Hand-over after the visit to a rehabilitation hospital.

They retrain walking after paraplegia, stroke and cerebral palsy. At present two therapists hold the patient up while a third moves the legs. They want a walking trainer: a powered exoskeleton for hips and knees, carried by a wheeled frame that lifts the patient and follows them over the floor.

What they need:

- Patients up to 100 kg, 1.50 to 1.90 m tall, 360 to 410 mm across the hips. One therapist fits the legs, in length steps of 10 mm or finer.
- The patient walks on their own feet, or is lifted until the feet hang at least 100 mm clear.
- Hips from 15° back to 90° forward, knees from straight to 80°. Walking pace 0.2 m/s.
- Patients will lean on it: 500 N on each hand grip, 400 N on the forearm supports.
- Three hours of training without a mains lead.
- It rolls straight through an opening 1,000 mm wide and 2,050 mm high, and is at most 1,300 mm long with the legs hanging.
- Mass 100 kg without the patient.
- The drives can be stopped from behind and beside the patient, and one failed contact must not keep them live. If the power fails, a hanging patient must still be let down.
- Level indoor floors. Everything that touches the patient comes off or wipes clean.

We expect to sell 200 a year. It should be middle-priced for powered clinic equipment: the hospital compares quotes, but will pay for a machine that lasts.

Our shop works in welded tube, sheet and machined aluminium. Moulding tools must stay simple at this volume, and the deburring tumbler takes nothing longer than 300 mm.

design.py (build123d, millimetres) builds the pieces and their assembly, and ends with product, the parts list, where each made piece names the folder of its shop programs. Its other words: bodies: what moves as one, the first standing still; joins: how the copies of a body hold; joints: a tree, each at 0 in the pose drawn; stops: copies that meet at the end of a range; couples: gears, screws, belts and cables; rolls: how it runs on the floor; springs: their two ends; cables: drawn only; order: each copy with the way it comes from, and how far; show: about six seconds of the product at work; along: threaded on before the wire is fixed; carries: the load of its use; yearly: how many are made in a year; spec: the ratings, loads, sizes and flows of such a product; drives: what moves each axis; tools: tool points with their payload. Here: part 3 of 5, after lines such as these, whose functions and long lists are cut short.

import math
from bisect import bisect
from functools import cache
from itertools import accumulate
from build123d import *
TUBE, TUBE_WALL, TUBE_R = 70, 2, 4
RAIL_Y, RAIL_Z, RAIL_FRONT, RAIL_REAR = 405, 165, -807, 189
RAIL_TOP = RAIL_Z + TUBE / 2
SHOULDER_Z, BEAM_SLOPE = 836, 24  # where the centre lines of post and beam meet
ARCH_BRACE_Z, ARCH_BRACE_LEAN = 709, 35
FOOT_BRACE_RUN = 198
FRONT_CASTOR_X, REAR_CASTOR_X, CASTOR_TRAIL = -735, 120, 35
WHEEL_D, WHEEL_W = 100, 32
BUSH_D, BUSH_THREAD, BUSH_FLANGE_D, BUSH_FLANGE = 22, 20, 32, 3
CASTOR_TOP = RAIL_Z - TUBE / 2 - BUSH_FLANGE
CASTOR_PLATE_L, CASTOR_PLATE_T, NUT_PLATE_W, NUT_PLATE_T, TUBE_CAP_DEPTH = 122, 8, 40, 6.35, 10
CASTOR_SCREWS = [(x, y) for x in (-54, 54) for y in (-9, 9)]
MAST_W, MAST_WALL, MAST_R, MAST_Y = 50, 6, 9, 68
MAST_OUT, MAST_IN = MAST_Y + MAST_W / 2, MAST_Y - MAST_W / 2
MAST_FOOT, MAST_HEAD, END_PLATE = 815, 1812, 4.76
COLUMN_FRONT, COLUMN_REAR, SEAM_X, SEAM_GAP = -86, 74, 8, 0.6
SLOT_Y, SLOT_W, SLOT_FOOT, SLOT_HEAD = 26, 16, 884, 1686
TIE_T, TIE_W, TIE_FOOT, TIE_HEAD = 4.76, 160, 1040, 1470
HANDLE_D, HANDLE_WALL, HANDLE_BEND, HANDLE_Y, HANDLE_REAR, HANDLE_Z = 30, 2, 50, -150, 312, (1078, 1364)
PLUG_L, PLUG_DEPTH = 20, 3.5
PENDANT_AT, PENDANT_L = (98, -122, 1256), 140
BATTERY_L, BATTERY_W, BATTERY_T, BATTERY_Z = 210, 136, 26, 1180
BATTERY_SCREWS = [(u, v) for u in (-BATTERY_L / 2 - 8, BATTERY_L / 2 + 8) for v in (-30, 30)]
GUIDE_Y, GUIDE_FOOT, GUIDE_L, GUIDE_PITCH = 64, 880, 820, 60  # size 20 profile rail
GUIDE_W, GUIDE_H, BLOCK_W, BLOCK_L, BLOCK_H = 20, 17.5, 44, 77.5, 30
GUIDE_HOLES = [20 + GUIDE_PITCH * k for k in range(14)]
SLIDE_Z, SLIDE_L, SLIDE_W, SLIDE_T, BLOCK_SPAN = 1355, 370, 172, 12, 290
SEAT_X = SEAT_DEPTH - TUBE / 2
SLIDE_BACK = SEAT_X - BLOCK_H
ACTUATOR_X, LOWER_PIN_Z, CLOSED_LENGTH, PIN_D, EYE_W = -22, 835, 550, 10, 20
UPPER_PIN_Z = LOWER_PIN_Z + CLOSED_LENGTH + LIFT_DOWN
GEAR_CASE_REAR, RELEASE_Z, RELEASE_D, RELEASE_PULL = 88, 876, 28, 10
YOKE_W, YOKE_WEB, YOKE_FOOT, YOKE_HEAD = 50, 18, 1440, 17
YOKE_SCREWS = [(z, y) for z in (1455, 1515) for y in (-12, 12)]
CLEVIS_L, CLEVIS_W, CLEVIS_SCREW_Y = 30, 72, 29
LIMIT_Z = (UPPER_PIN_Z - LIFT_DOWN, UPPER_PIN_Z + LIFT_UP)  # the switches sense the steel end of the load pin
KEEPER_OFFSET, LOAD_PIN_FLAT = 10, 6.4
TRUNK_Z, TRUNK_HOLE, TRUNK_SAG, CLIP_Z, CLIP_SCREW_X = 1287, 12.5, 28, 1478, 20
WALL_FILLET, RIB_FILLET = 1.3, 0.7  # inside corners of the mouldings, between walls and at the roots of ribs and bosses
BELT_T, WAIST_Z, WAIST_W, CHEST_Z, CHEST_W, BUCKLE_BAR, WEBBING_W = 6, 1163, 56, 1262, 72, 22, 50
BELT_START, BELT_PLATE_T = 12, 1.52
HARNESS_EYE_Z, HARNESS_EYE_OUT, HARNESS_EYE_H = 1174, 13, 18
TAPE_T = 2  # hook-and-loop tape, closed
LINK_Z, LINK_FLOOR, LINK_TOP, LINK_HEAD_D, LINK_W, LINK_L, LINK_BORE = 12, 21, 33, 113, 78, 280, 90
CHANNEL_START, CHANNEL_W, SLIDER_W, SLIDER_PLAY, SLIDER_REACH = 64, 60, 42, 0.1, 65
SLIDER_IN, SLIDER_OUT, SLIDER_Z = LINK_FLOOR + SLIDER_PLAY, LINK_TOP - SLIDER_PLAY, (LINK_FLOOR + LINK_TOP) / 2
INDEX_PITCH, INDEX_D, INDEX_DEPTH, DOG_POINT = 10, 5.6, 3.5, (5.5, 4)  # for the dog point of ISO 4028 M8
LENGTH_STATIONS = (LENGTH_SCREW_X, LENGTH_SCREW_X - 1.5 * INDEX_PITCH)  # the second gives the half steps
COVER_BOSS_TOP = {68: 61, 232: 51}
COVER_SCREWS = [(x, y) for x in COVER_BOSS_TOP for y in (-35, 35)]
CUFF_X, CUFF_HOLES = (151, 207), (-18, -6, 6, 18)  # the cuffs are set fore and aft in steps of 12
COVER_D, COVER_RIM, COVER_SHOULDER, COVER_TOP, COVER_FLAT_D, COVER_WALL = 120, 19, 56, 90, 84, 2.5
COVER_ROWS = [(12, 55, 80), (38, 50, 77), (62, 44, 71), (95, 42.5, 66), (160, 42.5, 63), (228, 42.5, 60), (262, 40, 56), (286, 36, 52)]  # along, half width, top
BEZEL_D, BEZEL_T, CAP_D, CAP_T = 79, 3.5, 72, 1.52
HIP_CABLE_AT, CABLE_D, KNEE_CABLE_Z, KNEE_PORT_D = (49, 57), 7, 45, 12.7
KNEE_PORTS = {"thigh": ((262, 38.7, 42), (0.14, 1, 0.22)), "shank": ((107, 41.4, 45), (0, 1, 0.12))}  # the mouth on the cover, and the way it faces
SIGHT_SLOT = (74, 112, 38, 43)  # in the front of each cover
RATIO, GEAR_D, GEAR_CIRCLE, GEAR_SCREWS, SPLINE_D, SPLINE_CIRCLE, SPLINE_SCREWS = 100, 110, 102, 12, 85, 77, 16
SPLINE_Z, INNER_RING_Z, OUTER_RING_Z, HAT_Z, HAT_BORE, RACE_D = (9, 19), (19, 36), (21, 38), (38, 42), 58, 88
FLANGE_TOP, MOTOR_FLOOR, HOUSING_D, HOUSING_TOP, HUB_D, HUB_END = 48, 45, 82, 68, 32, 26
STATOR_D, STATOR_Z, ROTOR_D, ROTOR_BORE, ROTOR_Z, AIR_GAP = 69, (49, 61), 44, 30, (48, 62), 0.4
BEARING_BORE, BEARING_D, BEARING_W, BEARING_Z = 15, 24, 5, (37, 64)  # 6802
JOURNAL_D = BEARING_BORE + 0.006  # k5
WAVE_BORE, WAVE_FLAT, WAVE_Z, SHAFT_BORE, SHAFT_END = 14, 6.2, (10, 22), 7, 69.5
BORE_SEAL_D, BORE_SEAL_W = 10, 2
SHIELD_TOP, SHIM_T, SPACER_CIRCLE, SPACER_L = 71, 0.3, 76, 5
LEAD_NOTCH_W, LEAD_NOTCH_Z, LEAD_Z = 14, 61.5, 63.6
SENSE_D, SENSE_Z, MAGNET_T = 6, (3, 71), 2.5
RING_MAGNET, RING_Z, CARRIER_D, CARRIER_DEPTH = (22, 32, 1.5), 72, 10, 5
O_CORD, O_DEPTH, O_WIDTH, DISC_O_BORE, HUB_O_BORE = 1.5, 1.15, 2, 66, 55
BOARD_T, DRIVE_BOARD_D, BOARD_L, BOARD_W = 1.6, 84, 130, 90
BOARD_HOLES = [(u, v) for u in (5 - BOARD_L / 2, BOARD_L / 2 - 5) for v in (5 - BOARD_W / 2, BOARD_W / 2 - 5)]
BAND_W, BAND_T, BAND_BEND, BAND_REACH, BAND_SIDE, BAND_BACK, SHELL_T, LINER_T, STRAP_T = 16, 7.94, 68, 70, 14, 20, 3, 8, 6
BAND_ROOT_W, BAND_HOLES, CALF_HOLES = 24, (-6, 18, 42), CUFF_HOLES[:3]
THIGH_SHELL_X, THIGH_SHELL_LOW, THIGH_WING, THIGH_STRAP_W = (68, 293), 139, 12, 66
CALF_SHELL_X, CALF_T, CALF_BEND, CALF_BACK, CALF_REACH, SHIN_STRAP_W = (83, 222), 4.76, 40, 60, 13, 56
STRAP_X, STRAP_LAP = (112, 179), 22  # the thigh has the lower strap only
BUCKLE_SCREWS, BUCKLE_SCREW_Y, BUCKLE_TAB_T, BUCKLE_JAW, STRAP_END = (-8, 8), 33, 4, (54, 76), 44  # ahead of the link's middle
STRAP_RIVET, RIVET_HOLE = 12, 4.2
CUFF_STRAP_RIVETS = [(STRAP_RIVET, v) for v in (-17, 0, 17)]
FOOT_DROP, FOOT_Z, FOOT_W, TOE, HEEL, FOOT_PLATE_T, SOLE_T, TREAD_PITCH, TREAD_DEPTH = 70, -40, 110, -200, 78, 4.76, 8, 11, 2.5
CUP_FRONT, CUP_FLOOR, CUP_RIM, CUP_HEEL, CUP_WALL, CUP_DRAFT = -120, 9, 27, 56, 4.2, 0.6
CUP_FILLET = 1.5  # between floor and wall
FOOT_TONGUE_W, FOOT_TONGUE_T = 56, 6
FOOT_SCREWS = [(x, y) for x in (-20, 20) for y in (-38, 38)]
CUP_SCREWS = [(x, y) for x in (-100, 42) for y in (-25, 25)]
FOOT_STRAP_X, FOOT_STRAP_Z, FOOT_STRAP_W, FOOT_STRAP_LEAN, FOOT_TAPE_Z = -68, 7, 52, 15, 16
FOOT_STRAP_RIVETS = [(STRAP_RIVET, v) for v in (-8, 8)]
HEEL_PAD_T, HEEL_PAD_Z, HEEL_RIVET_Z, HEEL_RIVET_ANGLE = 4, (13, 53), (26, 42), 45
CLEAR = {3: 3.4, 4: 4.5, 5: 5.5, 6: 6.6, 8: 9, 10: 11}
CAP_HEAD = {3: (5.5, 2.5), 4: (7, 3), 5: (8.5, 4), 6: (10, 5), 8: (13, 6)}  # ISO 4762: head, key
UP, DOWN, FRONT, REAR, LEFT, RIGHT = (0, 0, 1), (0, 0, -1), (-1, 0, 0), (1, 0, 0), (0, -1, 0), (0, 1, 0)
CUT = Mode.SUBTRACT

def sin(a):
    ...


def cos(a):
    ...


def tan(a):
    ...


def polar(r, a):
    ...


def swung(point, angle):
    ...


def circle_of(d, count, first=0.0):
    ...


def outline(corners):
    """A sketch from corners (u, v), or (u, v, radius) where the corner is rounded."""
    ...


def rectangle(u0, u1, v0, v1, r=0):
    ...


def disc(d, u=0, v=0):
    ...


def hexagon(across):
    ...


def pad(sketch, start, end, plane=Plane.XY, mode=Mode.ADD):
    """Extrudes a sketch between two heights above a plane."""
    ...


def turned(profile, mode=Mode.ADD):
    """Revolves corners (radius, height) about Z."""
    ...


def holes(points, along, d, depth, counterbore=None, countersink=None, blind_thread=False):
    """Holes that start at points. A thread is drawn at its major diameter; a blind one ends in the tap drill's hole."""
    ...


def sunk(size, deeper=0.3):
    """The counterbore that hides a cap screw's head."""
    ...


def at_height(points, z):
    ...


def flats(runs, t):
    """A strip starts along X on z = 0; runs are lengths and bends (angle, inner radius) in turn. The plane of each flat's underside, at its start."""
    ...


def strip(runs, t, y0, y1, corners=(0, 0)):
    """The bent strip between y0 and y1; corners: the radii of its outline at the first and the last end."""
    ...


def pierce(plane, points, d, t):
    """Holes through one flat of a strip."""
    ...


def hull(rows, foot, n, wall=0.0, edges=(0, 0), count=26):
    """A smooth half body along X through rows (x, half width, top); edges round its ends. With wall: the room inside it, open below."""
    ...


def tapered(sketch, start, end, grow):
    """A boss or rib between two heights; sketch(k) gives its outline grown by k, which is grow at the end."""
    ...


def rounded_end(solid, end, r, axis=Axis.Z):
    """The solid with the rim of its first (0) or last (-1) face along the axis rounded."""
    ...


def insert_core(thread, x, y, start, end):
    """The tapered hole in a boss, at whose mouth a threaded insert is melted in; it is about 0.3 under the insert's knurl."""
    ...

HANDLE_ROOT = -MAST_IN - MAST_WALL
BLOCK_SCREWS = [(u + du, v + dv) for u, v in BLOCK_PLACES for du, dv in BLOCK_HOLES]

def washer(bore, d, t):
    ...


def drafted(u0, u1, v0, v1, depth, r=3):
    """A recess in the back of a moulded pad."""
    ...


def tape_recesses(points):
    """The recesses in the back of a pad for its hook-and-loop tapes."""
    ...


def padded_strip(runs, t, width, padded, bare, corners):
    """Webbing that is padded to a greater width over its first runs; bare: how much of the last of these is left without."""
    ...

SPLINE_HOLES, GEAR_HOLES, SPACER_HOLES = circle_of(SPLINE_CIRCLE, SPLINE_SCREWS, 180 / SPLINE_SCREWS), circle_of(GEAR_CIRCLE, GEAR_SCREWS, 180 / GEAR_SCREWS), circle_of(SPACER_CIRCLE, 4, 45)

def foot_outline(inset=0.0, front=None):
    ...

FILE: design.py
@cache
def make_foot_plate():
    with BuildPart() as plate:
        pad(foot_outline(), 0, FOOT_PLATE_T)
        holes(at_height(FOOT_SCREWS, 0), UP, CLEAR[5], FOOT_PLATE_T)
        holes(at_height(CUP_SCREWS, 0), UP, 4.2, FOOT_PLATE_T)
    return plate.part


@cache
def sole_blank():
    """The tread faces +Z."""
    with BuildPart() as sole:
        loft([foot_outline(), Plane.XY.offset(SOLE_T) * foot_outline(1)])
        for x in range(TOE + TREAD_PITCH, HEEL - 5, TREAD_PITCH):
            pad(outline([(x - 2.5, SOLE_T + 0.5), (x - 1, SOLE_T - TREAD_DEPTH), (x + 1, SOLE_T - TREAD_DEPTH), (x + 2.5, SOLE_T + 0.5)]), -FOOT_W, FOOT_W, Plane.XZ, CUT)
    return sole.part


SOLE_RECESSES = [(x - 6.5, x + 6.5, y - 6.5, y + 6.5, 3.2) for x, y in FOOT_SCREWS + CUP_SCREWS]


@cache
def make_sole():
    with BuildPart() as sole:
        add(sole_blank())
        add([drafted(*r) for r in SOLE_RECESSES], mode=CUT)
    return sole.part


@cache
def cup_skin():
    lean = CUP_HEEL * tan(CUP_DRAFT)
    with BuildPart() as cup:
        add(tapered(lambda k: foot_outline(-k, CUP_FRONT - k), 0, CUP_HEEL, -lean))
        add(rounded_end(tapered(lambda k: foot_outline(CUP_WALL - k, CUP_FRONT - 10), CUP_FLOOR, CUP_HEEL + 1, lean * 0.8), 0, CUP_FILLET), mode=CUT)
        pad(outline([(CUP_FRONT - 1, CUP_FLOOR + 2), (CUP_FRONT + 18, CUP_RIM, 15), (36, CUP_RIM, 10), (40, CUP_HEEL + 0.5, 10), (60, CUP_HEEL + 0.5), (60, 70), (CUP_FRONT - 1, 70)]),
            -FOOT_W, FOOT_W, Plane.XZ, CUT)
    return cup.part


@cache
def cup_room():
    """The hollow under the floor, between ribs and screw bosses, and the channel for the foot bracket."""
    roof, half = FOOT_TONGUE_T + 0.3, FOOT_TONGUE_W / 2 + 0.6
    flank = lambda w: [(w, 0), (w + 0.15, roof, RIB_FILLET), (w + 2, roof), (w + 2, CUP_FLOOR)]  # of a rib or boss, from its tip into the floor
    with BuildPart() as room:
        add(rounded_end(tapered(lambda k: foot_outline(3 + k, CUP_FRONT + 3 + k), 0, roof, 0.15), -1, WALL_FILLET))
        for y in (-25, 0, 25):
            pad(outline([(y + side * w, *rest) for side in (1, -1) for w, *rest in flank(0.7)[::side]]), CUP_FRONT, HEEL, Plane.YZ, CUT)
        for x, y in CUP_SCREWS:
            add(Pos(x, y) * Solid.revolve(Plane.XZ * outline([(0, 0), *flank(3.5), (0, CUP_FLOOR)]), 360, Axis.Z), mode=CUT)
            pad(disc(2.8, x, y), 0, roof + 1.5)
        add(tapered(lambda k: rectangle(k - half, half - k, -FOOT_W / 2 - 8, FOOT_W / 2 + 8), 0, roof, 0.35))
    return room.part


@cache
def make_heel_cup():
    with BuildPart() as cup:
        add(cup_skin())
        add(cup_room(), mode=CUT)
        for side in (1, -1):
            rivets = [swung((v, u), FOOT_STRAP_LEAN) for u, v in FOOT_STRAP_RIVETS]
            holes([(FOOT_STRAP_X + x, side * FOOT_W / 2, FOOT_STRAP_Z + z) for x, z in rivets], (0, -side, 0), RIVET_HOLE, CUP_WALL + 1)
            for z in HEEL_RIVET_Z:
                holes([heel_plane(side, z).offset(0.5).origin], -heel_plane(side, z).z_dir, RIVET_HOLE, CUP_WALL + 1)
    return cup.part


HEEL_R = FOOT_W / 2 - 2
HEEL_PAD_BEND = round(HEEL_R - CUP_WALL - HEEL_PAD_T - 5 / tan(HEEL_RIVET_ANGLE / 2), 1)
HEEL_PAD_RUNS = [12, (HEEL_RIVET_ANGLE, HEEL_PAD_BEND), 14, (HEEL_RIVET_ANGLE, HEEL_PAD_BEND), 12]


def heel_plane(side, z):
    """On the outside of the heel, at a rivet."""
    x, y = polar(HEEL_R - z * tan(CUP_DRAFT), side * HEEL_RIVET_ANGLE)
    return Plane((HEEL - HEEL_R + x, side * (FOOT_W / 2 - HEEL_R) + y, z), UP, (x, y, 0))


@cache
def make_heel_pad():
    with BuildPart() as lining_pad:
        first, _, last = flats(HEEL_PAD_RUNS, HEEL_PAD_T)
        strip(HEEL_PAD_RUNS, HEEL_PAD_T, *HEEL_PAD_Z, (5, 5))
        for plane, u in ((first, HEEL_PAD_RUNS[0] - 5), (last, 5)):
            pierce(plane, [(u, z) for z in HEEL_RIVET_Z], RIVET_HOLE, HEEL_PAD_T)
    return lining_pad.part


@cache
def make_insole():
    with BuildPart() as insole:
        pad(foot_outline(CUP_WALL + CUP_FILLET, CUP_FRONT + 1), 0, 3)
    return insole.part


FOOT_STRAP_T, FOOT_STRAP_RUNS = 7, [58, (90, 48), FOOT_W + TAPE_T - 96.3, (90, 48), 58]


@cache
def make_foot_strap():
    """One end is riveted to the heel cup; the other closes with hook-and-loop tape."""
    with BuildPart() as strap:
        strip(FOOT_STRAP_RUNS, FOOT_STRAP_T, -FOOT_STRAP_W / 2, FOOT_STRAP_W / 2, (16, 16))
        pierce(Plane.XY, FOOT_STRAP_RIVETS, RIVET_HOLE, FOOT_STRAP_T)
    return strap.part


# ---- Covers of the links ----
def dome(wall):
    r, top = COVER_D / 2 - (COVER_SHOULDER - COVER_RIM) * tan(1), COVER_TOP - COVER_SHOULDER
    sweep_r = ((r - COVER_FLAT_D / 2) ** 2 + top**2) / (2 * r - COVER_FLAT_D) - wall
    centre, roof = r - wall - sweep_r, top - (BEZEL_T - 0.5 + wall if wall else 0)
    crown = [(centre + math.sqrt(sweep_r**2 - h * h), COVER_SHOULDER + h) for h in (1, roof / 2, roof)]
    foot = COVER_RIM - bool(wall)
    profile = Wire([Edge.make_three_point_arc(*crown), *Wire.make_polygon([crown[2], (0, crown[2][1]), (0, foot), (COVER_D / 2 - wall, foot), crown[0]], close=False).edges()])
    half = Face(profile)
    if wall:
        half = half.fillet_2d(wall, half.vertices().sort_by_distance((*crown[2], 0))[:1])
    return Solid.revolve(Plane.XZ * half, 360, Axis.Z).rotate(Axis.Z, 180)


@cache
def cover_skin(thigh):
    """The thigh's has a spout for the hip cable."""
    with BuildPart() as skin:
        if thigh:
            add(cover_skin(False))
            add(Solid.make_cone(CABLE_D / 2 + 2.3, CABLE_D / 2 + 3, 30, Plane((-44, *HIP_CABLE_AT), z_dir=REAR)))
        else:
            add(dome(0))
            add(hull(COVER_ROWS, COVER_RIM, 5, edges=(0, 5), count=36))
            fillet([edge for edge in skin.edges(Select.NEW) if edge.center().Z > COVER_RIM + 1], WALL_FILLET)  # where the shaft meets the head
            bore, seat, ledge = CAP_D / 2 - 1, BEZEL_D / 2 + 0.15, COVER_TOP - BEZEL_T + 0.5
            turned([(0, COVER_TOP), (seat, COVER_TOP), (seat, ledge, WALL_FILLET), (bore, ledge), (bore, COVER_TOP - 10), (0, COVER_TOP - 10)], CUT)
    return skin.part


@cache
def cover_room():
    """The inside, round the bosses for the inserts, and the notch for the slider."""
    with BuildPart() as room:
        add(dome(COVER_WALL))
        shaft = hull(COVER_ROWS, COVER_RIM, 5, COVER_WALL, (0, 5), 36)
        add(shaft.fillet(WALL_FILLET, shaft.faces().sort_by(Axis.X)[-1].edges().sort_by(Axis.Z)[1:]))
        for x, y in COVER_SCREWS:
            add(tapered(lambda k: Pos(x, y) * outline(circle_of((6.4 + 2 * k) / cos(22.5), 8, 22.5)), LINK_FLOOR, 70, 0.45), mode=CUT)
            add(tapered(lambda k: rectangle(x - 0.6 - k, x + 0.6 + k, y, y * 1.4), LINK_FLOOR, 70, 0.45), mode=CUT)
            add(insert_core(3, x, y, LINK_FLOOR, COVER_BOSS_TOP[x]))
        w = SLIDER_W / 2 + 0.7
        pad(outline([(-w - 0.8, COVER_RIM - 1), (w + 0.8, COVER_RIM - 1), (w, LINK_TOP + 0.7, 1), (-w, LINK_TOP + 0.7, 1)]), LINK_L, LINK_L + 12, Plane.YZ)
    return room.part


def sight_slot():
    return Solid.extrude(Plane.XZ.offset(34) * rectangle(*SIGHT_SLOT, 2.5), (0, -70, 0))


def spout_bore():
    """Narrows inward, to grip the cable's jacket."""
    return Solid.make_cone(CABLE_D / 2 + 0.1, CABLE_D / 2 - 0.7, 36, Plane((-45, *HIP_CABLE_AT), z_dir=REAR))


def link_cover(limb):
    thigh, (mouth, facing) = limb == "thigh", KNEE_PORTS[limb]
    with BuildPart() as cover:
        add(cover_skin(thigh))
        add([cover_room(), sight_slot(), *[spout_bore()] * thigh], mode=CUT)
        holes([(x, -50, SLIDER_Z) for x in LENGTH_STATIONS], RIGHT, CLEAR[8], 20)
        holes([Vector(mouth) + Vector(facing) * 2], -Vector(facing), KNEE_PORT_D, 9)  # the cable's plugs pass through it
    return cover.part


@cache
def make_left_thigh_cover():
    return link_cover("thigh")


@cache
def make_left_shank_cover():
    return link_cover("shank")


@cache
def make_right_thigh_cover():
    return mirror(make_left_thigh_cover(), Plane.XZ)


@cache
def make_right_shank_cover():
    return mirror(make_left_shank_cover(), Plane.XZ)


@cache
def make_cap_bezel():
    r, seat = BEZEL_D / 2, CAP_D / 2 + 0.15
    with BuildPart() as bezel:
        turned([(seat - 3, 0), (r - WALL_FILLET, 0), (r, WALL_FILLET), (r, BEZEL_T - 0.5), (r - 0.5, BEZEL_T), (seat, BEZEL_T), (seat, BEZEL_T - CAP_T), (seat - 3, BEZEL_T - CAP_T)])
    return bezel.part


@cache
def make_joint_cap():
    with BuildPart() as cap:
        pad(disc(CAP_D), 0, CAP_T)
    return cap.part


# ---- Cuffs: strips whose first flat lies against the link and runs to the rear ----
# Each is open to the inside, with a flared wing, so that it takes thighs of 145 to 190 and calves of 105 to 140 across.
BAND_START, CALF_START = BAND_HOLES[0] - 10, CALF_HOLES[0] - 7
BAND_RUNS = [BAND_REACH - BAND_START, (60, BAND_BEND), BAND_SIDE, (30, BAND_BEND), BAND_BACK]
BAND_RIVETS = [(1, BAND_SIDE / 2), (2, BAND_BACK / 2)]  # which flat, and how far along it


def lining(runs, t):
    """The runs of a strip of thickness t that lies inside another."""
    return [(run[0], run[1] - t) if isinstance(run, tuple) else run for run in runs]


THIGH_SHELL_RUNS = [THIGH_WING, *lining(BAND_RUNS[1:], SHELL_T), (35, 50), 24]
THIGH_LINER_RUNS = lining(THIGH_SHELL_RUNS, LINER_T)
CALF_RUNS = [CALF_REACH - CALF_START, (90, CALF_BEND), CALF_BACK, (60, CALF_BEND), 34]
CALF_LINER_RUNS = lining(CALF_RUNS, LINER_T)
CUFFS = {"thigh": (THIGH_SHELL_RUNS, SHELL_T, BAND_REACH - THIGH_WING, LINK_Z - BAND_T), "shank": (CALF_RUNS, CALF_T, CALF_START, LINK_Z)}  # runs, thickness, and Y and Z of the start


LINER_TAPES = [(-37, 0), (37, 0)]  # between the bands' rivets, on either leg


def liner_back(limb):
    """The middle of the flat at the back of a liner, on its outside; X runs along the limb."""
    runs, k = (THIGH_LINER_RUNS, 2) if limb == "thigh" else (CALF_LINER_RUNS, 1)
    return flats(runs, LINER_T)[k].location * Pos(runs[2 * k] / 2, 0, 0) * Rot(0, 0, 90)


def strap_plane(limb):
    """Where a strap starts, on the outside of a shell's inner wing."""
    runs, t, *_ = CUFFS[limb]
    return Plane(flats(runs, t)[-1].location * Pos(runs[-1] - STRAP_LAP, 0, -STRAP_T))


def strap_runs(limb, front, bends, outer=LINK_Z + STRAP_T, end=STRAP_END):
    """From the wing round the front of the limb. front, end: how far ahead of the link it reaches and ends; outer: the height of its last flat."""
    runs, _, y, z = CUFFS[limb]
    turn, (first, second) = (180 - sum(angle for angle, _ in runs[1::2]), 14), (r + STRAP_T for r in bends)
    start = strap_plane(limb).from_local_coords(flats([STRAP_LAP, turn, 0], STRAP_T)[1].origin)
    return [STRAP_LAP, turn, y + start.X + front - first, (90, bends[0]), outer - z + start.Z - first - second, (90, bends[1]), front - second - end]


LEFT_THIGH_STRAP_RUNS, RIGHT_THIGH_STRAP_RUNS, SHIN_STRAP_RUNS = strap_runs("thigh", 98, (62, 44), 70, 20), strap_runs("thigh", 166, (66, 66)), strap_runs("shank", 122, (70, 30))


@cache
def make_cuff_band():
    root, w = BAND_HOLES[-1] + 8 - BAND_START, BAND_ROOT_W / 2
    with BuildPart() as band:
        planes = flats(BAND_RUNS, BAND_T)
        strip(BAND_RUNS, BAND_T, -BAND_W / 2, BAND_W / 2, (0, 3))
        pad(outline([(0, -w, 4), (root, -w, 8), (root + 14, -BAND_W / 2), (root + 14, BAND_W / 2), (root, w, 8), (0, w, 4)]), 0, BAND_T)
        pierce(planes[0], [(y - BAND_START, 0) for y in BAND_HOLES], CLEAR[5], BAND_T)
        for k, u in BAND_RIVETS:
            pierce(planes[k], [(u, 0)], RIVET_HOLE, BAND_T)
    return band.part


@cache
def make_left_thigh_shell():
    """Y runs down the thigh from the hip axis. Inside its outer bend it is cut low, to pass under the sacral pad and the back box at any pelvis setting."""
    top, low = THIGH_SHELL_X[0], THIGH_SHELL_LOW
    with BuildPart() as shell:
        planes = flats(THIGH_SHELL_RUNS, SHELL_T)
        strip(THIGH_SHELL_RUNS, SHELL_T, *THIGH_SHELL_X, (10, 22))
        pad(outline([(0, top - 1), (0, top), (BAND_SIDE / 2, top, 6), (BAND_SIDE / 2, low, 6), (200, low), (200, top - 1)]), -1, 130, planes[1], CUT)
        for k, u in BAND_RIVETS:
            pierce(planes[k], [(u, x) for x in CUFF_X], RIVET_HOLE, SHELL_T)
        pierce(strap_plane("thigh").offset(STRAP_T), [(u, STRAP_X[1] + v) for u, v in CUFF_STRAP_RIVETS], RIVET_HOLE, SHELL_T)
    return shell.part


@cache
def make_right_thigh_shell():
    return mirror(make_left_thigh_shell(), Plane.XZ)


THIGH_LINER_W = THIGH_SHELL_X[1] - THIGH_SHELL_LOW - 4


@cache
def make_thigh_liner():
    with BuildPart() as liner:
        strip(THIGH_LINER_RUNS, LINER_T, -THIGH_LINER_W / 2, THIGH_LINER_W / 2, (10, 20))
        add([liner_back("thigh") * drafted(*r) for r in tape_recesses(LINER_TAPES)], mode=CUT)
    return liner.part


def cuff_strap(runs, width):
    """One end is riveted to the shell under a steel plate; the other is drawn tight in the cam buckle on the link."""
    with BuildPart() as strap:
        padded_strip(runs, STRAP_T, width, len(runs), BUCKLE_JAW[1] + 2 - STRAP_END, (3, 4))
        pierce(Plane.XY, CUFF_STRAP_RIVETS, RIVET_HOLE, STRAP_T)
    return strap.part


@cache
def make_left_thigh_strap():
    with BuildPart() as strap:
        padded_strip(LEFT_THIGH_STRAP_RUNS, STRAP_T, THIGH_STRAP_W, 5, 2, (4, 24))
        pierce(Plane.XY, CUFF_STRAP_RIVETS, RIVET_HOLE, STRAP_T)
    return strap.part


@cache
def make_right_thigh_strap():
    return cuff_strap(RIGHT_THIGH_STRAP_RUNS, THIGH_STRAP_W)


@cache
def make_strap_plate():
    with BuildPart() as plate:
        pad(rectangle(STRAP_RIVET - 7, STRAP_RIVET + 7, -WEBBING_W / 2, WEBBING_W / 2, 4), 0, BELT_PLATE_T)
        holes(at_height(CUFF_STRAP_RIVETS, 0), UP, RIVET_HOLE, BELT_PLATE_T)
    return plate.part


@cache
def make_cam_buckle():
    """Y runs forward from the link's middle; the webbing lies on z = 0, under the toothed cam."""
    (rear, mouth), w = BUCKLE_JAW, WEBBING_W / 2 + 0.5
    with BuildPart() as buckle:
        pad(outline([(rear, -BUCKLE_TAB_T), (mouth, -BUCKLE_TAB_T, 3), (mouth, 17, 7), (rear, 12, 4)]), -w - 3, w + 3, Plane.YZ)
        pad(rectangle(-w, w, rear, mouth), 0, 20, mode=CUT)
        pad(outline([(rear + 8, STRAP_T - 1.5, 2), (mouth - 1, STRAP_T + 2, 3), (mouth - 1, 18, 4), (rear - 2, 17, 1), (rear - 2, 14, 1)]), -w, w, Plane.YZ)
        pad(outline([(-15, BUCKLE_SCREW_Y - 7, 4), (15, BUCKLE_SCREW_Y - 7, 4), (15, rear), (-15, rear)]), -BUCKLE_TAB_T, 0)
        holes([(x, BUCKLE_SCREW_Y, 0) for x in BUCKLE_SCREWS], DOWN, CLEAR[5], BUCKLE_TAB_T)
    return buckle.part


CALF_MIDDLE, CALF_W = sum(CALF_SHELL_X) / 2, CALF_SHELL_X[1] - CALF_SHELL_X[0]


@cache
def make_left_calf_shell():
    with BuildPart() as shell:
        strip(CALF_RUNS, CALF_T, *CALF_SHELL_X, (6, 6))
        pierce(Plane.XY, [(y - CALF_START, x) for x in CUFF_X for y in CALF_HOLES], CLEAR[5], CALF_T)
        pierce(strap_plane("shank").offset(STRAP_T), [(u, x + v) for x in STRAP_X for u, v in CUFF_STRAP_RIVETS], RIVET_HOLE, CALF_T)
    return shell.part


@cache
def make_right_calf_shell():
    return mirror(make_left_calf_shell(), Plane.XZ)


@cache
def make_calf_liner():
    with BuildPart() as liner:
        strip(CALF_LINER_RUNS, LINER_T, -CALF_W / 2, CALF_W / 2, (6, 6))
        add([liner_back("shank") * drafted(*r) for r in tape_recesses(LINER_TAPES)], mode=CUT)
    return liner.part


@cache
def make_shin_strap():
    return cuff_strap(SHIN_STRAP_RUNS, SHIN_STRAP_W)


# ---- Joint drive, about Z at the heights of the link's frame ----
@cache
def make_motor_housing():
    seat, spigot, groove = BEARING_D / 2, HAT_BORE / 2 - 0.02, HAT_Z[0] + 1
    with BuildPart() as housing:
        turned([(seat + 0.5, HUB_END), (HUB_D / 2, HUB_END), (HUB_D / 2, HAT_Z[0] - 1), (spigot - 0.6, HAT_Z[0] - 1), (spigot, HAT_Z[0] - 0.2), (spigot, groove), (spigot - O_DEPTH, groove),
                (spigot - O_DEPTH, groove + O_WIDTH), (spigot, groove + O_WIDTH), (spigot, HAT_Z[1]), (GEAR_D / 2, HAT_Z[1]), (GEAR_D / 2, FLANGE_TOP), (HOUSING_D / 2, FLANGE_TOP),
                (HOUSING_D / 2, HOUSING_TOP), (STATOR_D / 2 + 0.5, HOUSING_TOP), (STATOR_D / 2, HOUSING_TOP - 0.5), (STATOR_D / 2, STATOR_Z[0]), (STATOR_D / 2 - 1.5, STATOR_Z[0]),
                (STATOR_D / 2 - 1.5, MOTOR_FLOOR), (seat + 0.5, MOTOR_FLOOR), (seat, MOTOR_FLOOR - 0.5), (seat, BEARING_Z[0]), (seat - 1.5, BEARING_Z[0]), (seat - 1.5, HUB_END + BEARING_W),
                (seat, HUB_END + BEARING_W), (seat, HUB_END + 0.5)])
        holes(at_height(GEAR_HOLES, FLANGE_TOP), DOWN, CLEAR[4], FLANGE_TOP - HAT_Z[1])
        holes(at_height(SPACER_HOLES, HOUSING_TOP), DOWN, 3, 6, blind_thread=True)
        pad(rectangle(-HOUSING_D, 0, -LEAD_NOTCH_W / 2, LEAD_NOTCH_W / 2), LEAD_NOTCH_Z, HOUSING_TOP, mode=CUT)  # the leads are laid in it with their plugs on
    return housing.part


@cache
def make_end_shield():
    seat, spigot, low = BEARING_D / 2, STATOR_D / 2 - 0.02, BEARING_Z[1] - 1
    with BuildPart() as shield:
        turned([(seat + 0.5, low), (seat + 3, low), (seat + 3, HOUSING_TOP - 2), (spigot - 0.5, HOUSING_TOP - 2), (spigot, HOUSING_TOP - 1.5), (spigot, HOUSING_TOP),
                (HOUSING_D / 2, HOUSING_TOP),
                (HOUSING_D / 2, SHIELD_TOP), (seat - 1.5, SHIELD_TOP), (seat - 1.5, BEARING_Z[1] + BEARING_W + SHIM_T), (seat, BEARING_Z[1] + BEARING_W + SHIM_T), (seat, low + 0.5)])
        holes(at_height(SPACER_HOLES, SHIELD_TOP), DOWN, CLEAR[3], SHIELD_TOP - HOUSING_TOP)
    return shield.part


@cache
def make_cable_bush(hole, bore, depth, head=1):
    r = hole / 2
    with BuildPart() as bush:
        turned([(bore / 2, -depth), (r - 0.3, -depth), (r, 0.5 - depth), (r, 0), (r + head, 0), (r + head, head), (bore / 2, head, 0.6)])
    return bush.part


@cache
def make_lead_bush():
    """Slit, so that it goes round the leads; the end shield shuts it into the notch."""
    w = LEAD_NOTCH_W / 2
    with BuildPart() as bush:
        pad((disc(HOUSING_D) - disc(STATOR_D + 0.2)) & rectangle(-HOUSING_D, 0, -w, w), LEAD_NOTCH_Z, HOUSING_TOP)
        pad((disc(HOUSING_D + 2) - disc(HOUSING_D)) & rectangle(-HOUSING_D, 0, -w - 1.5, w + 1.5), LEAD_NOTCH_Z - 1.5, HOUSING_TOP)
        pad(rectangle(1.5 - w, w - 1.5, LEAD_Z - 1.1, LEAD_Z + 1.1, 1), -HOUSING_D, 0, Plane.YZ, CUT)
    return bush.part


@cache
def make_rotor_shaft():
    journal, collar, seat, nose = JOURNAL_D / 2, 8.7, ROTOR_BORE / 2 - 0.02, WAVE_BORE / 2 - 0.02
    with BuildPart() as shaft:
        turned([(SHAFT_BORE / 2, WAVE_Z[0] + 1 + BORE_SEAL_W), (BORE_SEAL_D / 2, WAVE_Z[0] + 1 + BORE_SEAL_W), (BORE_SEAL_D / 2, WAVE_Z[0] + 1),
                (nose - 0.5, WAVE_Z[0] + 1), (nose, WAVE_Z[0] + 1.5), (nose, WAVE_Z[1]), (journal - 0.2, WAVE_Z[1]), (journal, WAVE_Z[1] + 0.7),
                (journal, BEARING_Z[0] + BEARING_W),
                (collar, BEARING_Z[0] + BEARING_W), (collar, ROTOR_Z[0] - 2), (seat + 2, ROTOR_Z[0] - 2), (seat + 2, ROTOR_Z[0]), (seat, ROTOR_Z[0]), (seat, ROTOR_Z[1] - 0.5),
                (seat - 0.5, ROTOR_Z[1]),
                (collar, ROTOR_Z[1]), (collar, BEARING_Z[1]), (journal, BEARING_Z[1]), (journal, SHAFT_END - 0.5), (journal - 0.5, SHAFT_END),
                (CARRIER_D / 2, SHAFT_END), (CARRIER_D / 2, SHAFT_END - CARRIER_DEPTH), (SHAFT_BORE / 2, SHAFT_END - CARRIER_DEPTH)])
        pad(rectangle(WAVE_FLAT, journal + 1, -journal, journal), WAVE_Z[0], WAVE_Z[1], mode=CUT)  # drives the wave generator
    return shaft.part


@cache
def make_magnet_carrier():
    spigot, hub, foot, top = CARRIER_D / 2 - 0.02, RING_MAGNET[0] / 2 - 0.03, SHAFT_END - CARRIER_DEPTH + 0.5, RING_Z + RING_MAGNET[2]
    with BuildPart() as carrier:
        turned([(SHAFT_BORE / 2, foot), (spigot - 0.3, foot), (spigot, foot + 0.3), (spigot, SHAFT_END), (hub - 1.5, SHAFT_END), (hub - 1.5, SHIELD_TOP + 0.4), (hub + 1, SHIELD_TOP + 0.4),
                (hub + 1, RING_Z), (hub, RING_Z), (hub, top - 0.3), (hub - 0.3, top), (SHAFT_BORE / 2, top)])
    return carrier.part


@cache
def make_encoder_shaft():
    r = SENSE_D / 2
    with BuildPart() as shaft:
        turned([(0, SENSE_Z[0]), (r - 0.4, SENSE_Z[0]), (r, SENSE_Z[0] + 0.4), (r, SENSE_Z[1]), (0, SENSE_Z[1])])
    return shaft.part

@cache
def make_stator():
    bore, r = ROTOR_D / 2 + AIR_GAP, STATOR_D / 2 - 0.02
    with BuildPart() as stator:
        turned([(bore, STATOR_Z[0]), (bore + 1, STATOR_Z[0]), (bore + 1, STATOR_Z[0] - 3.5, 2), (r - 2.5, STATOR_Z[0] - 3.5, 2), (r - 2.5, STATOR_Z[0]), (r, STATOR_Z[0]),
                (r, STATOR_Z[1]), (r - 2.5, STATOR_Z[1]), (r - 2.5, STATOR_Z[1] + 3.5, 2), (bore + 1, STATOR_Z[1] + 3.5, 2), (bore + 1, STATOR_Z[1]), (bore, STATOR_Z[1])])
    return stator.part


def ring(bore, d, heights):
    turned([(bore / 2, heights[0]), (d / 2, heights[0]), (d / 2, heights[1]), (bore / 2, heights[1])])


@cache
def make_rotor():
    with BuildPart() as rotor:
        ring(ROTOR_BORE, ROTOR_D, ROTOR_Z)
    return rotor.part


@cache
def make_circular_spline():
    with BuildPart() as spline:
        ring(62.2, SPLINE_D - 0.02, SPLINE_Z)
        holes(at_height(SPLINE_HOLES, SPLINE_Z[0]), UP, CLEAR[4], SPLINE_Z[1] - SPLINE_Z[0])
    return spline.part


@cache
def make_flexspline():
    with BuildPart() as hat:
        turned([(30.4, WAVE_Z[0]), (31, WAVE_Z[0]), (31, HAT_Z[0]), (GEAR_D / 2, HAT_Z[0]), (GEAR_D / 2, HAT_Z[1]), (HAT_BORE / 2, HAT_Z[1]), (HAT_BORE / 2, HAT_Z[0]), (30.4, HAT_Z[0])])
        holes(at_height(GEAR_HOLES, HAT_Z[0]), UP, CLEAR[4], HAT_Z[1] - HAT_Z[0])
    return hat.part


@cache
def make_wave_generator():
    with BuildPart() as wave:
        turned([(0, WAVE_Z[0] + 1), (30.35, WAVE_Z[0] + 1), (30.35, SPLINE_Z[1]), (12, SPLINE_Z[1]), (12, WAVE_Z[1]), (0, WAVE_Z[1])])
        pad(disc(WAVE_BORE) - rectangle(WAVE_FLAT + 0.02, 10, -10, 10), *WAVE_Z, mode=CUT)
    return wave.part


def race(play):
    """The crossed rollers' path between the two rings, as corners going up."""
    r, middle = RACE_D / 2 + play, (OUTER_RING_Z[0] + INNER_RING_Z[1]) / 2
    return [(r, middle - 3), (r + 2.5, middle), (r, middle + 3)]


@cache
def make_output_inner_ring():
    with BuildPart() as inner:
        turned([(33, INNER_RING_Z[0]), (RACE_D / 2, INNER_RING_Z[0]), *race(0), (RACE_D / 2, INNER_RING_Z[1]), (33, INNER_RING_Z[1])])
        holes(at_height(SPLINE_HOLES, INNER_RING_Z[0]), UP, 4, 13)
    return inner.part


@cache
def make_output_outer_ring():
    with BuildPart() as outer:
        turned([(RACE_D / 2 + 0.04, OUTER_RING_Z[0]), *race(0.04), (RACE_D / 2 + 0.04, OUTER_RING_Z[1]), (GEAR_D / 2 - 0.01, OUTER_RING_Z[1]), (GEAR_D / 2 - 0.01, OUTER_RING_Z[0])])
        holes(at_height(GEAR_HOLES, OUTER_RING_Z[0]), UP, CLEAR[4], OUTER_RING_Z[1] - OUTER_RING_Z[0])
    return outer.part


@cache
def make_drive_board():
    with BuildPart() as board:
        pad(disc(DRIVE_BOARD_D), 0, BOARD_T)
        holes(at_height(SPACER_HOLES, 0), UP, 3.2, BOARD_T)
    return board.part


def plain_board():
    with BuildPart() as board:
        pad(rectangle(-BOARD_L / 2, BOARD_L / 2, -BOARD_W / 2, BOARD_W / 2, 3), 0, BOARD_T)
        holes(at_height(BOARD_HOLES, 0), UP, 3.2, BOARD_T)
    return board.part


@cache
def make_power_board():
    return plain_board()


@cache
def make_controller_board():
    return plain_board()


# ---- Bought electric parts; a panel's outer face is z = 0 ----
@cache
def make_battery():
    with BuildPart() as pack:
        pad(rectangle(-BATTERY_L / 2, BATTERY_L / 2, -BATTERY_W / 2, BATTERY_W / 2, 6), 0, BATTERY_T)
        chamfer(pack.edges().group_by(Axis.Z)[-1], 2)
        pad(rectangle(-BATTERY_L / 2 - 15, BATTERY_L / 2 + 15, -40, 40, 5), 0, 3)
        holes(at_height(BATTERY_SCREWS, 0), UP, CLEAR[4], 3)
    return pack.part


@cache
def make_stop_button(thread, head, height, depth):
    with BuildPart() as button:
        r = thread / 2
        turned([(0, -depth), (r - 1, -depth), (r - 1, -12), (r, -12), (r, 0), (r + 2, 0), (r + 2, height * 0.25), (r * 0.7, height * 0.25), (r * 0.7, height * 0.5),
                (head / 2, height * 0.5), (head / 2, height, height * 0.4), (0, height)])
    return button.part


@cache
def make_leg_plug():
    """M12 panel socket with the leg cable's plug screwed on."""
    with BuildPart() as plug:
        turned([(0, -13), (6, -13), (6, 0), (9, 0), (9, 4), (7, 4), (7, 10), (9, 10), (9, 24), (7.5, 25), (7.5, 40), (5, 54), (0, 54)])
    return plug.part


@cache
def make_gland():
    with BuildPart() as gland:
        turned([(3.5, -8), (6, -8), (6, 5.5), (8.3, 5.5), (8.3, 17), (6, 22), (3.5, 22)])
        pad(hexagon(15) - disc(7), 0, 3.5)
    return gland.part


@cache
def make_main_switch():
    with BuildPart() as switch:
        pad(rectangle(-9.5, 9.5, -6.35, 6.35), -11, 0)
        pad(rectangle(-3.9, 3.9, -2.4, 2.4), -17.1, -11)
        pad(rectangle(-10.5, 10.5, -7.5, 7.5), 0, 2)
        pad(outline([(-8.3, 2), (8.3, 2), (8.3, 5.1), (-8.3, 3)]), -5, 5, Plane.XZ)
    return switch.part


@cache
def make_charge_socket():
    with BuildPart() as jack:
        turned([(0, -13), (3.25, -13), (3.25, -8), (4, -8), (4, 0), (5, 0), (5, 2), (2.8, 2), (2.8, -7), (0, -7)])
    return jack.part


@cache
def make_key_pad():
    with BuildPart() as keys:
        pad(rectangle(-17, 17, -9.5, 9.5, 9.5), 0, 1.5)
        for u in (-8, 8):
            pad(disc(11, u), 1.5, 2.5)
    return keys.part


@cache
def make_hand_control():
    """Hangs by its cord, which enters at the origin."""
    with BuildPart() as pendant:
        pad(rectangle(-14, 14, -10, 10, 7), -PENDANT_L, 0)
        fillet(pendant.edges().filter_by(Plane.XY), 5)
        for k in range(6):
            pad(Pos(0, -20 - 19 * k) * rectangle(-6, 6, -6, 6, 3), 10, 11, Plane.XZ)
    return pendant.part


# ---- Standard parts ----
@cache
def cap_screw(d, length):
    head, key = CAP_HEAD[d]
    with BuildPart() as screw:
        turned([(0, -length), (d * 0.4, -length), (d / 2, d * 0.1 - length), (d / 2, 0), (head / 2, 0), (head / 2, d * 0.9), (head / 2 - d * 0.08, d), (0, d)])
        pad(hexagon(key), d * 0.45, d, mode=CUT)
    return screw.part


@cache
def button_screw(d, length):
    r, h = d * 0.95, d * 0.55
    with BuildPart() as screw:
        turned([(0, -length), (d * 0.4, -length), (d / 2, d * 0.1 - length), (d / 2, 0), (r, 0), (r, h * 0.15), (r * 0.75, h * 0.7, d * 0.4), (r * 0.42, h), (0, h)])
        pad(hexagon({3: 2, 4: 2.5, 5: 3}[d]), h * 0.3, h, mode=CUT)
    return screw.part


@cache
def countersunk_screw(d, length):
    with BuildPart() as screw:
        turned([(0, -length), (d * 0.4, -length), (d / 2, d * 0.1 - length), (d / 2, -d * 0.62), (d * 1.12, 0), (0, 0)])
        pad(hexagon({4: 2.5, 8: 5}[d]), -d * 0.45, 0, mode=CUT)
    return screw.part


@cache
def tapping_screw(d, length):
    with BuildPart() as screw:
        turned([(0, -length), (0.35, -length), (d / 2, d * 0.8 - length), (d / 2, 0), (d * 0.95, 0), (d * 0.95, d * 0.48), (d * 0.64, d * 0.83), (0, d * 0.83)])
    return screw.part


@cache
def shoulder_screw(shoulder, length, thread, thread_length, head, height):
    """ISO 7379."""
    with BuildPart() as screw:
        r, end = shoulder / 2 - 0.02, -length - thread_length
        turned([(0, end), (thread * 0.4, end), (thread / 2, end + thread * 0.1), (thread / 2, -length), (r, -length), (r, 0), (head / 2, 0), (head / 2, height - 0.8),
                (head / 2 - 0.8, height), (0, height)])
        pad(hexagon(shoulder / 2), height * 0.4, height, mode=CUT)
    return screw.part


@cache
def dog_point_screw(d, length):
    """The origin is its tip."""
    dog, reach = DOG_POINT[0] / 2, DOG_POINT[1]
    with BuildPart() as screw:
        turned([(0, 0), (dog, 0), (dog, reach), (d * 0.4, reach), (d / 2, reach + d * 0.1), (d / 2, length - d * 0.1), (d * 0.4, length), (0, length)])
        pad(hexagon(d / 2), length - 5, length, mode=CUT)
    return screw.part


@cache
def swivel_ring():
    """M8; the ring turns on its screw towards the pull, and is drawn in the XZ plane."""
    with BuildPart() as lifting_ring:
        turned([(0, -13), (3.2, -13), (4, -12.2), (4, 0), (12, 0), (12, 5), (9, 7), (0, 7)])
        add(Solid.make_torus(14, 3.9, Plane((0, 0, HARNESS_EYE_H), z_dir=RIGHT)))
    return lifting_ring.part


@cache
def thin_nut(d, across, height):
    with BuildPart() as nut:
        pad(hexagon(across) - disc(d), 0, height)
    return nut.part


@cache
def lock_nut(d, across, flats_height, height):
    with BuildPart() as nut:
        add(thin_nut(d, across, flats_height))
        turned([(d / 2, flats_height), (across * 0.47, flats_height), (across * 0.4, height), (d / 2, height)])
    return nut.part


@cache
def hex_spacer(stud):
    with BuildPart() as spacer:
        pad(hexagon(5), 0, SPACER_L)
        pad(disc(3), -stud, 0)
        holes([(0, 0, SPACER_L)], DOWN, 3, SPACER_L - 0.6)
    return spacer.part


@cache
def dowel(d, length):
    with BuildPart() as pin:
        turned([(0, 0), (d * 0.4, 0), (d / 2, d * 0.1), (d / 2, length - d * 0.1), (d * 0.4, length), (0, length)])
    return pin.part


@cache
def rivet(d, grip):
    head = [(0, d * 0.6), (d * 0.55, d * 0.425), (d * 0.875, 0), (d / 2, 0)]
    with BuildPart() as solid:
        turned(head + [(r, -grip - z) for r, z in head[::-1]])
    return solid.part


@cache
def insert(d, length):
    with BuildPart() as brass:
        ring(d, d + 1, (-length, 0))
    return brass.part


@cache
def o_ring(bore):
    with BuildPart() as seal:
        Torus((bore + O_CORD) / 2, O_CORD / 2)
    return seal.part


@cache
def bearing_ring(outer):
    r, face = 9.7 + 0.03 * outer, (BEARING_D if outer else BEARING_BORE) / 2
    with BuildPart() as race_ring:
        turned([(face, 0), (r, 0), (r, BEARING_W / 2 - 1), (r + 1, BEARING_W / 2), (r, BEARING_W / 2 + 1), (r, BEARING_W), (face, BEARING_W)])
    return race_ring.part


@cache
def magnet():
    with BuildPart() as piece:
        pad(disc(SENSE_D), 0, MAGNET_T)
    return piece.part


sleeve = cache(washer)


# ---- Where each copy sits, in the order of assembly ----
places, bodies, joins = {}, {"frame": []}, []
SIDES = {"left": -1, "right": 1}


def frame(origin, z=UP, x=None):
    return Plane(origin, x_dir=x, z_dir=z).location


def point(at, p=(0, 0, 0)):
    return [round(v, 3) for v in (at * Pos(*p)).position]


def way(at, d=UP):
    return [round(v, 5) for v in (at * Pos(*d)).position - at.position]


def join(kind, first, second):
    """Joins each of the first copies to the second, or pair by pair."""
    joins.extend([a, b, kind] for a, b in zip(first, second * len(first) if len(second) == 1 else second))


class Bench:
    """A sequence of assembly steps: the product's own, or a group that is built aside."""

    def __init__(self, body, name=None):
        self.body, self.name, self.steps = body, name, []

    def copies(self, piece, spots, body=None):
        spots, known = spots if isinstance(spots, list) else [spots], places.setdefault(piece, [])
        names = [f"{piece}-{len(known) + k + 1}" for k in range(len(spots))]
        known.extend(spots)
        bodies.setdefault(body or self.body, []).extend(names)
        return names

    def step(self, names, side=None, travel=None, **more):
        self.steps.append({"put": names, **({"from": list(side), "travel": travel} if side else {}), **more})
        return names

    def put(self, piece, spots, side=None, travel=None, body=None, **more):
        return self.step(self.copies(piece, spots, body), side, travel, **more)

    def screw(self, piece, at, points, out=UP, body=None, travel=None):
        """Fasteners whose heads bear at points of the frame at, and face out."""
        return self.put(piece, [at * frame(p, out) for p in points], way(at, out), travel or FASTENERS[piece][1] + 2, body)

    def mount(self, group, side=None, travel=None, **more):
        self.steps.append({"group": group.name, "steps": group.steps})
        self.step(["@" + group.name], side, travel, **more)


def standard(name, length, **more):
    return {"bought": name, **more}, length


FASTENERS = {
    **{f"Cap screw M{d}x{l}": standard(f"ISO4762 M{d}x{l}", l) for d, l in ((5, 12), (5, 16), (5, 25), (6, 25), (6, 50), (8, 25), (8, 35), (8, 40))},
    **{f"Cap screw M{d}x{l}, thread lock": standard(f"ISO4762 M{d}x{l}", l) for d, l in ((4, 10), (5, 16), (6, 16), (8, 20))},
    **{f"Button screw M{d}x{l}, nylon patch": standard(f"ISO7380 M{d}x{l}", l) for d, l in ((3, 5), (3, 8), (5, 12), (5, 16), (5, 20))},  # a liquid would craze plastics
    **{f"Cap screw M{d}x{l}, nylon patch": standard(f"ISO4762 M{d}x{l}", l) for d, l in ((3, 10), (4, 8))},
    **{f"Button screw M{d}x{l}, thread lock": standard(f"ISO7380 M{d}x{l}", l) for d, l in ((3, 8), (4, 10), (5, 10))},
    "Disc screw M4x25, thread lock": standard("ISO4762 M4x25", 25, finish="zinc steel"),
    "Gear screw M4x35, thread lock": standard("ISO4762 M4x35", 35),
    "Pelvis clamp screw": standard("ISO10642 M8x35", 35),
    "Washer M8": standard("ISO7089 M8", 4),
    "Harness ring": standard("swivel lifting ring M8, 300 kg in any direction, thread lock", 13, material="alloy steel 42CrMo4", finish="blackened steel", threads=[
        {"male": True, "d": 8, "pitch": 1.25, "from": [0, 0, 0], "to": [0, 0, -13]}]),
    "Armrest screw, thread lock": standard("ISO10642 M8x30", 30),
    "Stirrup screw, thread lock": standard("ISO10642 M8x30", 30),
    "Bonding screw": standard("ISO7380 M4x8", 8, finish="zinc steel"),
    "Countersunk screw M4x16": standard("ISO10642 M4x16", 16),
    "Tapping screw 3.5": standard("TAPPING 3.5x12", 12),
    "Harness rivet": standard("RIVET 5x14.8", 19),
    "Rivet": standard("RIVET 4x11", 14),
    "Heel rivet": standard("RIVET 4x7.5", 11),
    "Thigh rivet": standard("RIVET 4x10.5", 14),
    "Strap rivet": standard("RIVET 4x11", 14),
    "Shin rivet": standard("RIVET 4x12.25", 16),
    "Insert M3": standard("INSERT M3x6", 6),
    "Insert M4": standard("INSERT M4x8", 8),
    "Board spacer": standard("hex spacer M3 x 5, male-female", 8, material="brass C360", finish="nickel", threads=[
        {"male": True, "d": 3, "pitch": 0.5, "from": [0, 0, 0], "to": [0, 0, -8]}, {"male": False, "d": 3, "pitch": 0.5, "from": [0, 0, SPACER_L], "to": [0, 0, 0.6]}]),
}
HERE, shop = Location(), Bench("frame")

# The welded frame.
floor_plate = shop.put("Column floor", Pos(0, 0, MAST_FOOT - END_PLATE))
masts = {name: shop.put(f"{name.title()} mast", Pos(0, s * MAST_Y, MAST_FOOT), UP, 20) for name, s in SIDES.items()}
head_plate = shop.put("Column head", Pos(0, 0, MAST_HEAD), UP, 20)
TIE = frame((TUBE / 2, 0, TIE_FOOT), REAR, UP)
tie_plate = shop.put("Tie plate", TIE, REAR, 50)
floor_rails = {}
for name, s in SIDES.items():
    for plate in (floor_plate, head_plate, tie_plate):
        join("weld", plate, masts[name])
    y, outward = s * RAIL_Y, (0, s, 0)
    beam = shop.put("Arch beam", frame((0, y, SHOULDER_Z), (0, -s * cos(BEAM_SLOPE), sin(BEAM_SLOPE)), (0, s * sin(BEAM_SLOPE), cos(BEAM_SLOPE))), outward, 30)
    post = shop.put("Post", frame((0, y, RAIL_TOP), UP, outward), DOWN, 30)
    brace = shop.put("Arch brace", frame((0, y - s * TUBE / 2, ARCH_BRACE_Z), (0, -s * sin(ARCH_BRACE_LEAN), cos(ARCH_BRACE_LEAN)), (0, s * cos(ARCH_BRACE_LEAN), sin(ARCH_BRACE_LEAN))),
                     FRONT, 90)
    rail = floor_rails[name] = shop.put("Floor rail", frame((RAIL_FRONT, y, RAIL_Z), REAR, UP), DOWN, 30)
    strut = shop.put("Foot brace", frame((-TUBE / 2 - FOOT_BRACE_RUN, y, RAIL_TOP), (1, 0, 1), (-1, 0, 1)), outward, 90)
    for a, b in ((beam, masts[name]), (post, beam), (brace, post), (brace, beam), (rail, post), (strut, rail), (strut, post)):
        join("weld", a, b)
    join("weld", shop.put("Castor bush", Pos(REAR_CASTOR_X, y, CASTOR_TOP), DOWN, 25), rail)
    join("weld", shop.put("Castor nut plate", Pos(FRONT_CASTOR_X, y, RAIL_Z - TUBE / 2 + TUBE_WALL), FRONT, 140), rail)

wheels = {}
for name, s in SIDES.items():
    y, axle = s * RAIL_Y, WHEEL_D / 2
    for x, out in ((RAIL_FRONT, FRONT), (RAIL_REAR, REAR)):
        join("press", shop.put("Tube cap", frame((x, y, RAIL_Z), out, UP), out, 20), floor_rails[name])
    wheels[f"{name} front wheel"] = ("frame", [FRONT_CASTOR_X, y, axle], shop.copies("Front wheel", frame((FRONT_CASTOR_X, y, axle), RIGHT), f"{name} front wheel"))
    shop.step(shop.copies("Front castor fork", Pos(FRONT_CASTOR_X, y, CASTOR_TOP)) + wheels[f"{name} front wheel"][2], DOWN, 20)
    for u, v in CASTOR_SCREWS:
        shop.put("Cap screw M6x16, thread lock", frame((FRONT_CASTOR_X + u, y + v, CASTOR_TOP + BUSH_FLANGE - CASTOR_PLATE_T), DOWN), path=[[0, 0, -18], [u, 0, 0]])
    rear, stem = [REAR_CASTOR_X + CASTOR_TRAIL, y, axle], Pos(REAR_CASTOR_X, y, CASTOR_TOP)
    wheels[f"{name} rear wheel"] = (f"{name} swivel", rear, shop.copies("Rear wheel", frame(rear, RIGHT), f"{name} rear wheel"))
    shop.step(shop.copies("Rear castor stem", stem) + shop.copies("Rear castor fork", stem, f"{name} swivel") + wheels[f"{name} rear wheel"][2], DOWN, 20)

# The handle, the guides and the lift.
handle = Bench("frame", "push handle")
loop = handle.put("Push handle", Pos(SEAM_X, HANDLE_ROOT, HANDLE_Z[0]))
join("weld", handle.put("Handle plug", [frame((SEAM_X, HANDLE_ROOT - PLUG_DEPTH, z), LEFT) for z in HANDLE_Z], RIGHT, 28), loop)
shop.mount(handle, LEFT, 60)
shop.screw("Cap screw M8x20, thread lock", HERE, [(SEAM_X, -MAST_IN, z) for z in HANDLE_Z], RIGHT)
for z in LIMIT_Z:
    at = frame((ACTUATOR_X, -MAST_IN, z), RIGHT, UP)
    shop.put("Limit switch", at, FRONT, 40)
    shop.screw("Button screw M3x8, thread lock", at, [(u, 0, 3) for u in (-14, 14)])
CLIP = frame((0, MAST_IN, CLIP_Z), LEFT, REAR)
shop.put("Trunk clip", CLIP, LEFT, 10)
shop.screw("Button screw M3x8, thread lock", CLIP, [(CLIP_SCREW_X, 0, 3)])
for s in SIDES.values():
    at = frame((SEAT_X, s * GUIDE_Y, GUIDE_FOOT), FRONT, UP)
    shop.put("Guide rail", at, FRONT, 80)
    shop.screw("Cap screw M5x16", at, [(x, 0, GUIDE_H - 8.5) for x in GUIDE_HOLES], travel=30)
    for z in (SLIDE_Z - BLOCK_SPAN / 2, SLIDE_Z + BLOCK_SPAN / 2):
        run = GUIDE_FOOT + GUIDE_L + BLOCK_L / 2 + 5 - z
        shop.put("Guide block", frame((SEAT_X, s * GUIDE_Y, z), FRONT, UP), body="carriage", path=[[0, 0, run], [-80, 0, 0]])

lift = Bench("carriage", "lift drive")
SLIDE, YOKE = frame((SLIDE_BACK, 0, SLIDE_Z), FRONT, UP), frame((SLIDE_BACK, 0, YOKE_FOOT), REAR, UP)
slide = lift.put("Slide plate", SLIDE)
join("press", lift.put("Trunk bush", frame((SLIDE_BACK, SLOT_Y, TRUNK_Z), REAR), REAR, 12), slide)
lift.put("Lift yoke", YOKE, REAR, 20)
lift.screw("Cap screw M8x20, thread lock", YOKE, [(z - YOKE_FOOT, y, YOKE_WEB - sunk(8)[1]) for z, y in YOKE_SCREWS], travel=30)
RELEASE = (ACTUATOR_X + GEAR_CASE_REAR, 0, RELEASE_Z)
lift.step(lift.copies("Lift actuator body", Pos(ACTUATOR_X, 0, LOWER_PIN_Z), "frame") + lift.copies("Lift actuator rod", Pos(ACTUATOR_X, 0, UPPER_PIN_Z))
          + lift.copies("Emergency lowering knob", frame(RELEASE, REAR), "lowering knob"), REAR, 60)
lift.put("Actuator clevis", Pos(ACTUATOR_X, 0, MAST_FOOT), DOWN, 40, "frame")
for pin, z, half, body in (("Load pin", UPPER_PIN_Z, YOKE_W / 2, "carriage"), ("Clevis pin", LOWER_PIN_Z, EYE_W, "frame")):
    lift.put(pin, frame((ACTUATOR_X, half, z), RIGHT, FRONT), RIGHT, 60, body)
    lift.put("E-clip", frame((ACTUATOR_X, -half - 0.12, z), LEFT, FRONT), REAR, 20, body)
lift.screw("Cap screw M4x8, nylon patch", HERE, [(ACTUATOR_X - KEEPER_OFFSET, YOKE_W / 2, UPPER_PIN_Z)], RIGHT)
shop.mount(lift, FRONT, 170)
shop.screw("Cap screw M6x16, thread lock", HERE, [(ACTUATOR_X, y, MAST_FOOT - END_PLATE) for y in (-CLEVIS_SCREW_Y, CLEVIS_SCREW_Y)], DOWN)
shop.screw("Cap screw M5x12", SLIDE, at_height(BLOCK_SCREWS, SLIDE_T - sunk(5, 0.5)[1]), body="carriage", travel=20)
